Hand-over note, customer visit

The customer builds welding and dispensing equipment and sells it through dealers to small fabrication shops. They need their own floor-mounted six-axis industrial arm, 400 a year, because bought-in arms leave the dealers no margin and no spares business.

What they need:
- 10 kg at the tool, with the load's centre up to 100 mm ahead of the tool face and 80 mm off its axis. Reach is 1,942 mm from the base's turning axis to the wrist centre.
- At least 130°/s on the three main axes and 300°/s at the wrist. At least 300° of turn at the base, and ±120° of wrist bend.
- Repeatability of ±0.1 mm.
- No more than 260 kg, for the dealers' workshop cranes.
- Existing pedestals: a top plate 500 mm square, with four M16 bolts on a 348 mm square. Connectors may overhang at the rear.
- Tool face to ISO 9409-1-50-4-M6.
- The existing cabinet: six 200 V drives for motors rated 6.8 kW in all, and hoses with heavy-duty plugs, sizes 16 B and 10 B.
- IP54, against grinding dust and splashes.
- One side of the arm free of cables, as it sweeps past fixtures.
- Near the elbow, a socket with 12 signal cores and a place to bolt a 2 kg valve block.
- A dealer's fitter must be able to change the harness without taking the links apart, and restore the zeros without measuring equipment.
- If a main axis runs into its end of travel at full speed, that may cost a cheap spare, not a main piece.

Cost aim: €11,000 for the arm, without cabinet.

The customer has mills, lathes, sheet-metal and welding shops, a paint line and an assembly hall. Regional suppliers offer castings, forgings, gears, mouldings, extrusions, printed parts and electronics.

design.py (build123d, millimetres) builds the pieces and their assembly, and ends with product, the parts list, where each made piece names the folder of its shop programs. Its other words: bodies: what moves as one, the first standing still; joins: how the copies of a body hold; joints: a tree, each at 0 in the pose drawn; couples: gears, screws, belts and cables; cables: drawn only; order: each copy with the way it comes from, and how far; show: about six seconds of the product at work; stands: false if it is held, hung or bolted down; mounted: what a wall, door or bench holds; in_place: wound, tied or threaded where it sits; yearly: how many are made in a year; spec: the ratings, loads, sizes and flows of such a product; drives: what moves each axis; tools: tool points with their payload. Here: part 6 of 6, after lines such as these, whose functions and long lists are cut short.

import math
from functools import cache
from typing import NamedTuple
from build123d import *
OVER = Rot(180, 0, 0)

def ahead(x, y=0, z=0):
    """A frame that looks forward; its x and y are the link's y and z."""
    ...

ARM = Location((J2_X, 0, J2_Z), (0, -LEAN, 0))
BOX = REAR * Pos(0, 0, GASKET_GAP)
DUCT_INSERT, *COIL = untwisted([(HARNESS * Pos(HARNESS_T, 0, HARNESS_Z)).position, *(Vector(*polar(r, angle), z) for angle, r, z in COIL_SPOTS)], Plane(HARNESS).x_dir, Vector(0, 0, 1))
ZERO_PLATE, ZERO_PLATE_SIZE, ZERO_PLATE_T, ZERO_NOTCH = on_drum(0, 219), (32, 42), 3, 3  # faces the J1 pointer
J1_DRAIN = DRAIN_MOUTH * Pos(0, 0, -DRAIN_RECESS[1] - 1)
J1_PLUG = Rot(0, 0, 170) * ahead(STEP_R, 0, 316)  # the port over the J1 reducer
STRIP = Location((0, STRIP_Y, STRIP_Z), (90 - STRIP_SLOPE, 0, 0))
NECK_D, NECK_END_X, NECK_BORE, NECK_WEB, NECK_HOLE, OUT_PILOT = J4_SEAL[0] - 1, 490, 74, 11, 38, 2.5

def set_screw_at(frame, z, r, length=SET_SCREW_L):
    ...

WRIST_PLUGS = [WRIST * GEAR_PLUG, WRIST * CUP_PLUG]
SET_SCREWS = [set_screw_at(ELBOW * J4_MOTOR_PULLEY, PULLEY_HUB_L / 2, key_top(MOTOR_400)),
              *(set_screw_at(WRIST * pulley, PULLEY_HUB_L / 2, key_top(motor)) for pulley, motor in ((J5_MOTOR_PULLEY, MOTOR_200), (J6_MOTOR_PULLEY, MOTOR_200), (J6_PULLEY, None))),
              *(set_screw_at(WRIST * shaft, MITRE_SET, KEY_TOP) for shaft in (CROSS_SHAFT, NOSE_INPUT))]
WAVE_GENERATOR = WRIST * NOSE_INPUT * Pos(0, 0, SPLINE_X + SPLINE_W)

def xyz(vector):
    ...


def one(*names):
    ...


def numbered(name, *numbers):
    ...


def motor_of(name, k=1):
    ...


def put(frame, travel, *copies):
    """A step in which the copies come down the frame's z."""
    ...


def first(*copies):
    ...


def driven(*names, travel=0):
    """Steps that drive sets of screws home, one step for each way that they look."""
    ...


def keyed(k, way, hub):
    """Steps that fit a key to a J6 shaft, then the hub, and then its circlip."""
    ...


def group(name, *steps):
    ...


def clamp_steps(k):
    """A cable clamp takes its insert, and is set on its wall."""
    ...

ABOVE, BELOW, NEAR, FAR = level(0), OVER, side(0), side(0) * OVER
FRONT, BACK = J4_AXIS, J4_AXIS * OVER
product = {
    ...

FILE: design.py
    "order": [
        group("J1 reducer", first("J1 reducer case", "J1 reducer carrier", "J1 reducer input"), put(BELOW, 15, "J1 dowel"), put(ABOVE, 20, "J1 case O-ring"), put(BELOW, 10, "J1 face O-ring"),
              put(ABOVE, 10, "Centre gear"), *driven("Gear screw"), put(ABOVE, 15, "Gear bearing inner ring", "Gear bearing outer ring")),
        group("turret", first("Turret"), put(BELOW, 25, "Drain plug-1", "Drain plug-2"), put(BELOW, 160, "Cable tube"), put(BELOW, 150, "@J1 reducer"), *driven("J1 case screw"),
              put(BELOW, 15, "Stop dog"), *driven("Dog screw"), put(BELOW, 10, "Zero pointer"), *driven("Pointer screw")),
        first("Base"), *driven("Deck screw"), put(ABOVE, 20, "J1 seal"), put(ABOVE, 10, "Guard ring"), *driven("Guard screw"), put(ABOVE, 20, "Eye bolt-1", "Eye bolt-2"),
        put(J1_DRAIN, 25, "Grease plug-7"), put(ZERO_PLATE, 10, "Zero plate"), *driven("Zero plate screw"),
        group("J1 stop", first("Stop post"), put(ABOVE, 50, "Stop rubber")), put(ABOVE, 40, "@J1 stop"), *driven("Stop screw"),
        put(ABOVE, 100, "@turret"), *driven("J1 carrier screw"), put(J1_PLUG, 15, "Grease plug-1"), put(ABOVE, 160, "Tube liner"), put(ABOVE, 20, "Harness insert-2"),
        group("J1 motor", first(*motor_of("J1"), "J1 motor rotor"), put(BELOW, 50, "Pinion"), put(BELOW, 20, "Pinion washer"), *driven("Pinion screw")),
        put(ABOVE, 400, "@J1 motor"), *driven("J1 motor screw"),  # its face closes the J1 gear case, on flange sealant

        # the J2 and J3 input gears are screwed to their motors on the bench, and go in and come out with them
        put(FAR, 20, "J2 seal"),
        group("J2 reducer", first("J2 reducer case", "J2 reducer carrier", "J2 reducer input"), put(FAR, 40, "J2 case O-ring"), put(NEAR, 10, "J2 face O-ring")),
        put(NEAR, 110, "@J2 reducer"), *driven("J2 case screw"), put(FAR, 200, *motor_of("J2"), "J2 motor rotor"), *driven("J2 motor screw", "J2 input screw"),
        put(FAR, 15, "Grease plug-2"), put(NEAR, 15, "Grease plug-3", "J2 dowel"),
        group("upper arm", first("Upper arm"), put(FAR, 25, "J2 buffer", "J3 buffer"), *driven("Striker screw"), *clamp_steps(2), *clamp_steps(3), *driven("Arm clamp screw"),
              put(FAR, 70, "Earth washer-3"), put(FAR, 70, "Earth terminal-3"), *driven("Arm earth screw", travel=70)),
        put(NEAR, 30, "@upper arm"), *driven("J2 carrier screw"),

        group("elbow", first("Elbow housing"), put(FAR, 20, "J3 seal"),
              group("J3 reducer", first("J3 reducer case", "J3 reducer carrier", "J3 reducer input"), put(FAR, 40, "J3 case O-ring"), put(NEAR, 10, "J3 face O-ring")),
              put(NEAR, 120, "@J3 reducer"), *driven("J3 case screw"), put(FAR, 140, *motor_of("J3"), "J3 motor rotor"), *driven("J3 motor screw", "J3 input screw"),
              put(FAR, 15, "Grease plug-6"), put(NEAR, 15, "J3 dowel"),
              group("J4 reducer", first("J4 reducer housing", "J4 reducer output", "J4 reducer input"), put(BACK, 10, "J4 pulley"), *driven("J4 pulley screw")),
              put(FRONT, 190, "@J4 reducer"), *driven("J4 flange screw"), put(FRONT, 200, "Cable sleeve"),
              group("neck", first("Neck"), put(FRONT, 120, "Neck bearing inner ring", "Neck bearing outer ring"), put(FRONT, 110, "Neck circlip")), put(FRONT, 100, "@neck"), *driven("J4 output screw"),
              group("nose cap", first("Nose cap"), put(FRONT, 20, "J4 seal")),
              put(FRONT, 120, "@nose cap"), *driven("Cap screw"), put(FRONT, 10, "Zero tab"), *driven("Tab screw"),
              {"put": one("Sleeve mouth"), "path": [xyz(Plane(BACK).z_dir * 130), xyz(Plane(NEAR).z_dir * 140)]}, put(NEAR, 200, "Cable clip", "Clip liner"), *driven("Clip screw", travel=200),
              put(NEAR, 10, "Bracket foot-1", "Bracket foot-2"), *driven("Foot screw"),
              group("J4 motor", first("Motor bracket"), put(BACK, 45, *motor_of("J4"), "J4 motor rotor"), *driven("J4 motor screw"), put(FRONT, 30, "J4 motor pulley"), put(SET_SCREWS[0], 8, "Set screw-1")),
              # each belt is endless: it is slipped over its pulleys, and tensioned by sliding the motor
              put(NEAR, 70, "@J4 motor"), {"put": ["J4 belt-1"], "in_place": "wound"}, *driven("Bracket screw"),
              group("junction", first("Junction block"), put(BACK, 10, "Junction plate"), *driven("Junction screw")), put(NEAR, 180, "@junction"), *driven("Junction plate screw"),
              put(FAR, 10, "User socket gasket-2"), put(FAR, 20, "User socket-2"), *driven("Elbow socket screw", "Pad screw", "Tail screw")),
        put(FAR, 60, "@elbow"), *driven("J3 carrier screw"), put(NEAR, 15, "Grease plug-4", "Grease plug-5"),

        put(FRONT, 15, "Neck dowel"), put(FRONT, 40, "Forearm"), *driven("Neck screw", travel=500), {"put": one("Forearm insert"), "path": [xyz(Plane(FRONT).z_dir * 50), xyz(Plane(NEAR).z_dir * 110)]},
        put(FRONT, 20, "Fork gasket"), put(FRONT, 20, *numbered("Fork spacer", 1, 2, 3, 4)), put(FRONT, 20, "Fork plate"), *driven("Fork plate screw"),
        {"put": one("J5 reducer housing", "J5 reducer output", "J5 reducer input"), "path": [xyz(Plane(FAR).z_dir * 34), xyz(Plane(FRONT).z_dir * 120)]}, *driven("J5 flange screw"),
        put(NEAR, 10, "J5 pulley"), *driven("J5 pulley screw"), put(FAR, 30, "J5 seal"),
        group("wrist body", first("Wrist body"), put(WRIST_PLUGS[0], 15, "Wrist plug-1")), {"put": ["@wrist body"], "path": [xyz(Plane(FAR).z_dir * (OUT_PILOT + 0.2)), xyz(Plane(FRONT).z_dir * 110)]},
        group("cross shaft", first("Cross shaft"), put(NEAR, 55, "Shaft bearing inner ring-2", "Shaft bearing outer ring-2")),
        group("trunnion", first("Trunnion"), put(NEAR, 45, "Wrist bearing inner ring", "Wrist bearing outer ring"), put(NEAR, 15, "Trunnion O-ring"),
              put(FAR, 60, "@cross shaft"), put(NEAR, 30, "Shaft bearing inner ring-1", "Shaft bearing outer ring-1"),
              put(FAR, 35, "Cross shaft seal"), put(NEAR, 20, "Shim-1"), *keyed(1, NEAR, "Mitre gear-1"), put(SET_SCREWS[4], 10, "Set screw-5")),
        put(FAR, 60, "@trunnion"), *driven("Wrist screw"), *keyed(2, FAR, "J6 pulley"), put(SET_SCREWS[3], 8, "Set screw-4"),
        # each bearing is pressed on by its inner ring, so that no force passes through its balls
        group("J6 input", first("Nose shaft"), put(BACK, 50, "Shaft bearing inner ring-4", "Shaft bearing outer ring-4"),
              *keyed(4, FRONT, "J6 wave generator"), put(set_screw_at(WAVE_GENERATOR, 0, 0), 8, "Generator set screw"), put(BACK, 60, "Input cover"),
              put(BACK, 30, "Shaft bearing inner ring-3", "Shaft bearing outer ring-3"), put(BACK, 20, "Shim-2"), *keyed(3, BACK, "Mitre gear-2"), put(SET_SCREWS[5], 10, "Set screw-6")),
        group("output hub", first("Output hub"), put(FRONT, 10, "Flange dowel-1", "Flange dowel-2")),
        group("nose", first("Wrist nose"), put(FRONT, 15, "Output bearing inner ring", "Output bearing outer ring"), put(FRONT, 15, "@output hub"), put(BACK, 45, "Clamp ring"),
              put(BACK, 40, "J6 flexspline"), *driven("Cup screw"), put(BACK, 15, "J6 circular spline"), put(BACK, 15, "@J6 input"), *driven("Spline screw"),
              group("seal cap", first("Seal cap"), put(FRONT, 10, "J6 seal")), put(FRONT, 20, "Cap O-ring"), put(FRONT, 20, "@seal cap"), *driven("Seal cap screw"),
              put(WRIST_PLUGS[1], 15, "Wrist plug-2")),
        put(FRONT, 10, "Nose O-ring"), put(FRONT, 60, "@nose"), *driven("Nose screw"), put(FRONT, 10, "Tool flange"), *driven("Tool flange screw"),
        *(step for k, axis, way in ((1, "J5", NEAR), (2, "J6", FAR)) for step in (
            group(f"{axis} motor", first(f"Motor plate-{k}"), put(way * OVER, 30, *motor_of("Wrist", k), f"Wrist motor rotor-{k}"), *driven(f"{axis} motor screw"), put(way, 25, f"{axis} motor pulley"),
                  put(SET_SCREWS[k], 8, f"Set screw-{k + 1}")),
            put(way, 130, f"@{axis} motor"), {"put": [f"{axis} belt-1"], "in_place": "wound"}, *driven(f"{axis} plate screw"), put(way, 30, f"Forearm gasket-{k}"),
            put(way, 10, *numbered("Forearm spacer", *range(6 * k - 5, 6 * k + 1))), put(way, 30, f"Forearm cover-{k}"))),
        *driven("Forearm cover screw"),

        put(NEAR, 30, "Side gasket"), put(NEAR, 10, *numbered("Side spacer", 1, 2, 3, 4)), put(NEAR, 30, "Side cover"), *driven("Side cover screw"),
        {"put": ["Foam tape-1"], "in_place": "wound"}, put(FAR, 160, "J3 cover"), *driven("J3 cover screw"), *clamp_steps(4), *driven("J3 clamp screw"),
        put(ARM * STRIP, 20, "Arm strip"), put(FAR, 10, "Hatch gasket"), put(FAR, 10, "Arm hatch"), *driven("Hatch screw"),
        group("hood", first("Hood"), put(ahead(0), 20, "Hood seal")), group("shoulder cover", first("Shoulder cover"), put(NEAR, 20, "Shoulder seal")),
        put(ahead(0) * OVER, 200, "@hood"), *driven("Hood screw"), *clamp_steps(1), *driven("Hood clamp screw"), put(FAR, 260, "@shoulder cover"), *driven("Shoulder cover screw"),
        group("floor", first("Floor plate"), put(ABOVE, 10, "Floor gasket"), put(ABOVE, 10, "Harness bracket"), *driven("Harness screw"), put(DUCT_INSERT, 20, "Harness insert-1")), put(BELOW, 150, "@floor"), *driven("Floor screw"),
        put(BOX, 10, "Duct gasket"), put(BOX, 10, "Connector box"), *driven("Box screw"), put(BOX, 45, "Battery board", "Earth washer-1", "Earth washer-2"),
        put(BOX, 45, "Earth terminal-1", "Earth terminal-2"), *driven("Board screw", "Earth screw"), put(BOX, 10, "Box gasket"),
        group("connector plate", first("Connector plate"), put(BOX, 10, "Power socket gasket", "Encoder socket gasket", "User socket gasket-1"),
              put(BOX, 20, "Power socket", "Encoder socket", "User socket-1"), *driven("Socket screw", "Base socket screw")),
        put(BOX, 20, "@connector plate"), *driven("Plate screw"), put(BOX, 10, "Lid gasket"), put(BOX, 10, "Battery lid"), *driven("Lid screw"),
    ],
    "show": [
        {"move": {"J1": -70, "J2": 45, "J3": -10, "J5": 40}, "seconds": 1.2},
        {"move": {"J2": 62, "J3": -6, "J5": 19}, "seconds": 0.6},
        {"move": {"J2": 25, "J3": -25, "J5": 75, "J6": -180}, "seconds": 0.7},
        {"move": {"J1": 105, "J4": 90, "J5": -60, "J6": 200}, "seconds": 1.6},
        {"move": {"J2": 58, "J3": -8, "J4": 0, "J5": 25}, "seconds": 0.9},
        {"move": {"J1": 0, "J2": 0, "J3": 0, "J5": 0, "J6": 0}, "seconds": 1.3},
    ],
    "stands": False,
    "mounted": ["Base-1"],
    # it works bolted down, behind a fence
    "spec": {"grams": 208000, "volts": 200, "watts": 6800, "ip": 54, "mates": [["Tool flange-1", "PCD 50"]]},
}
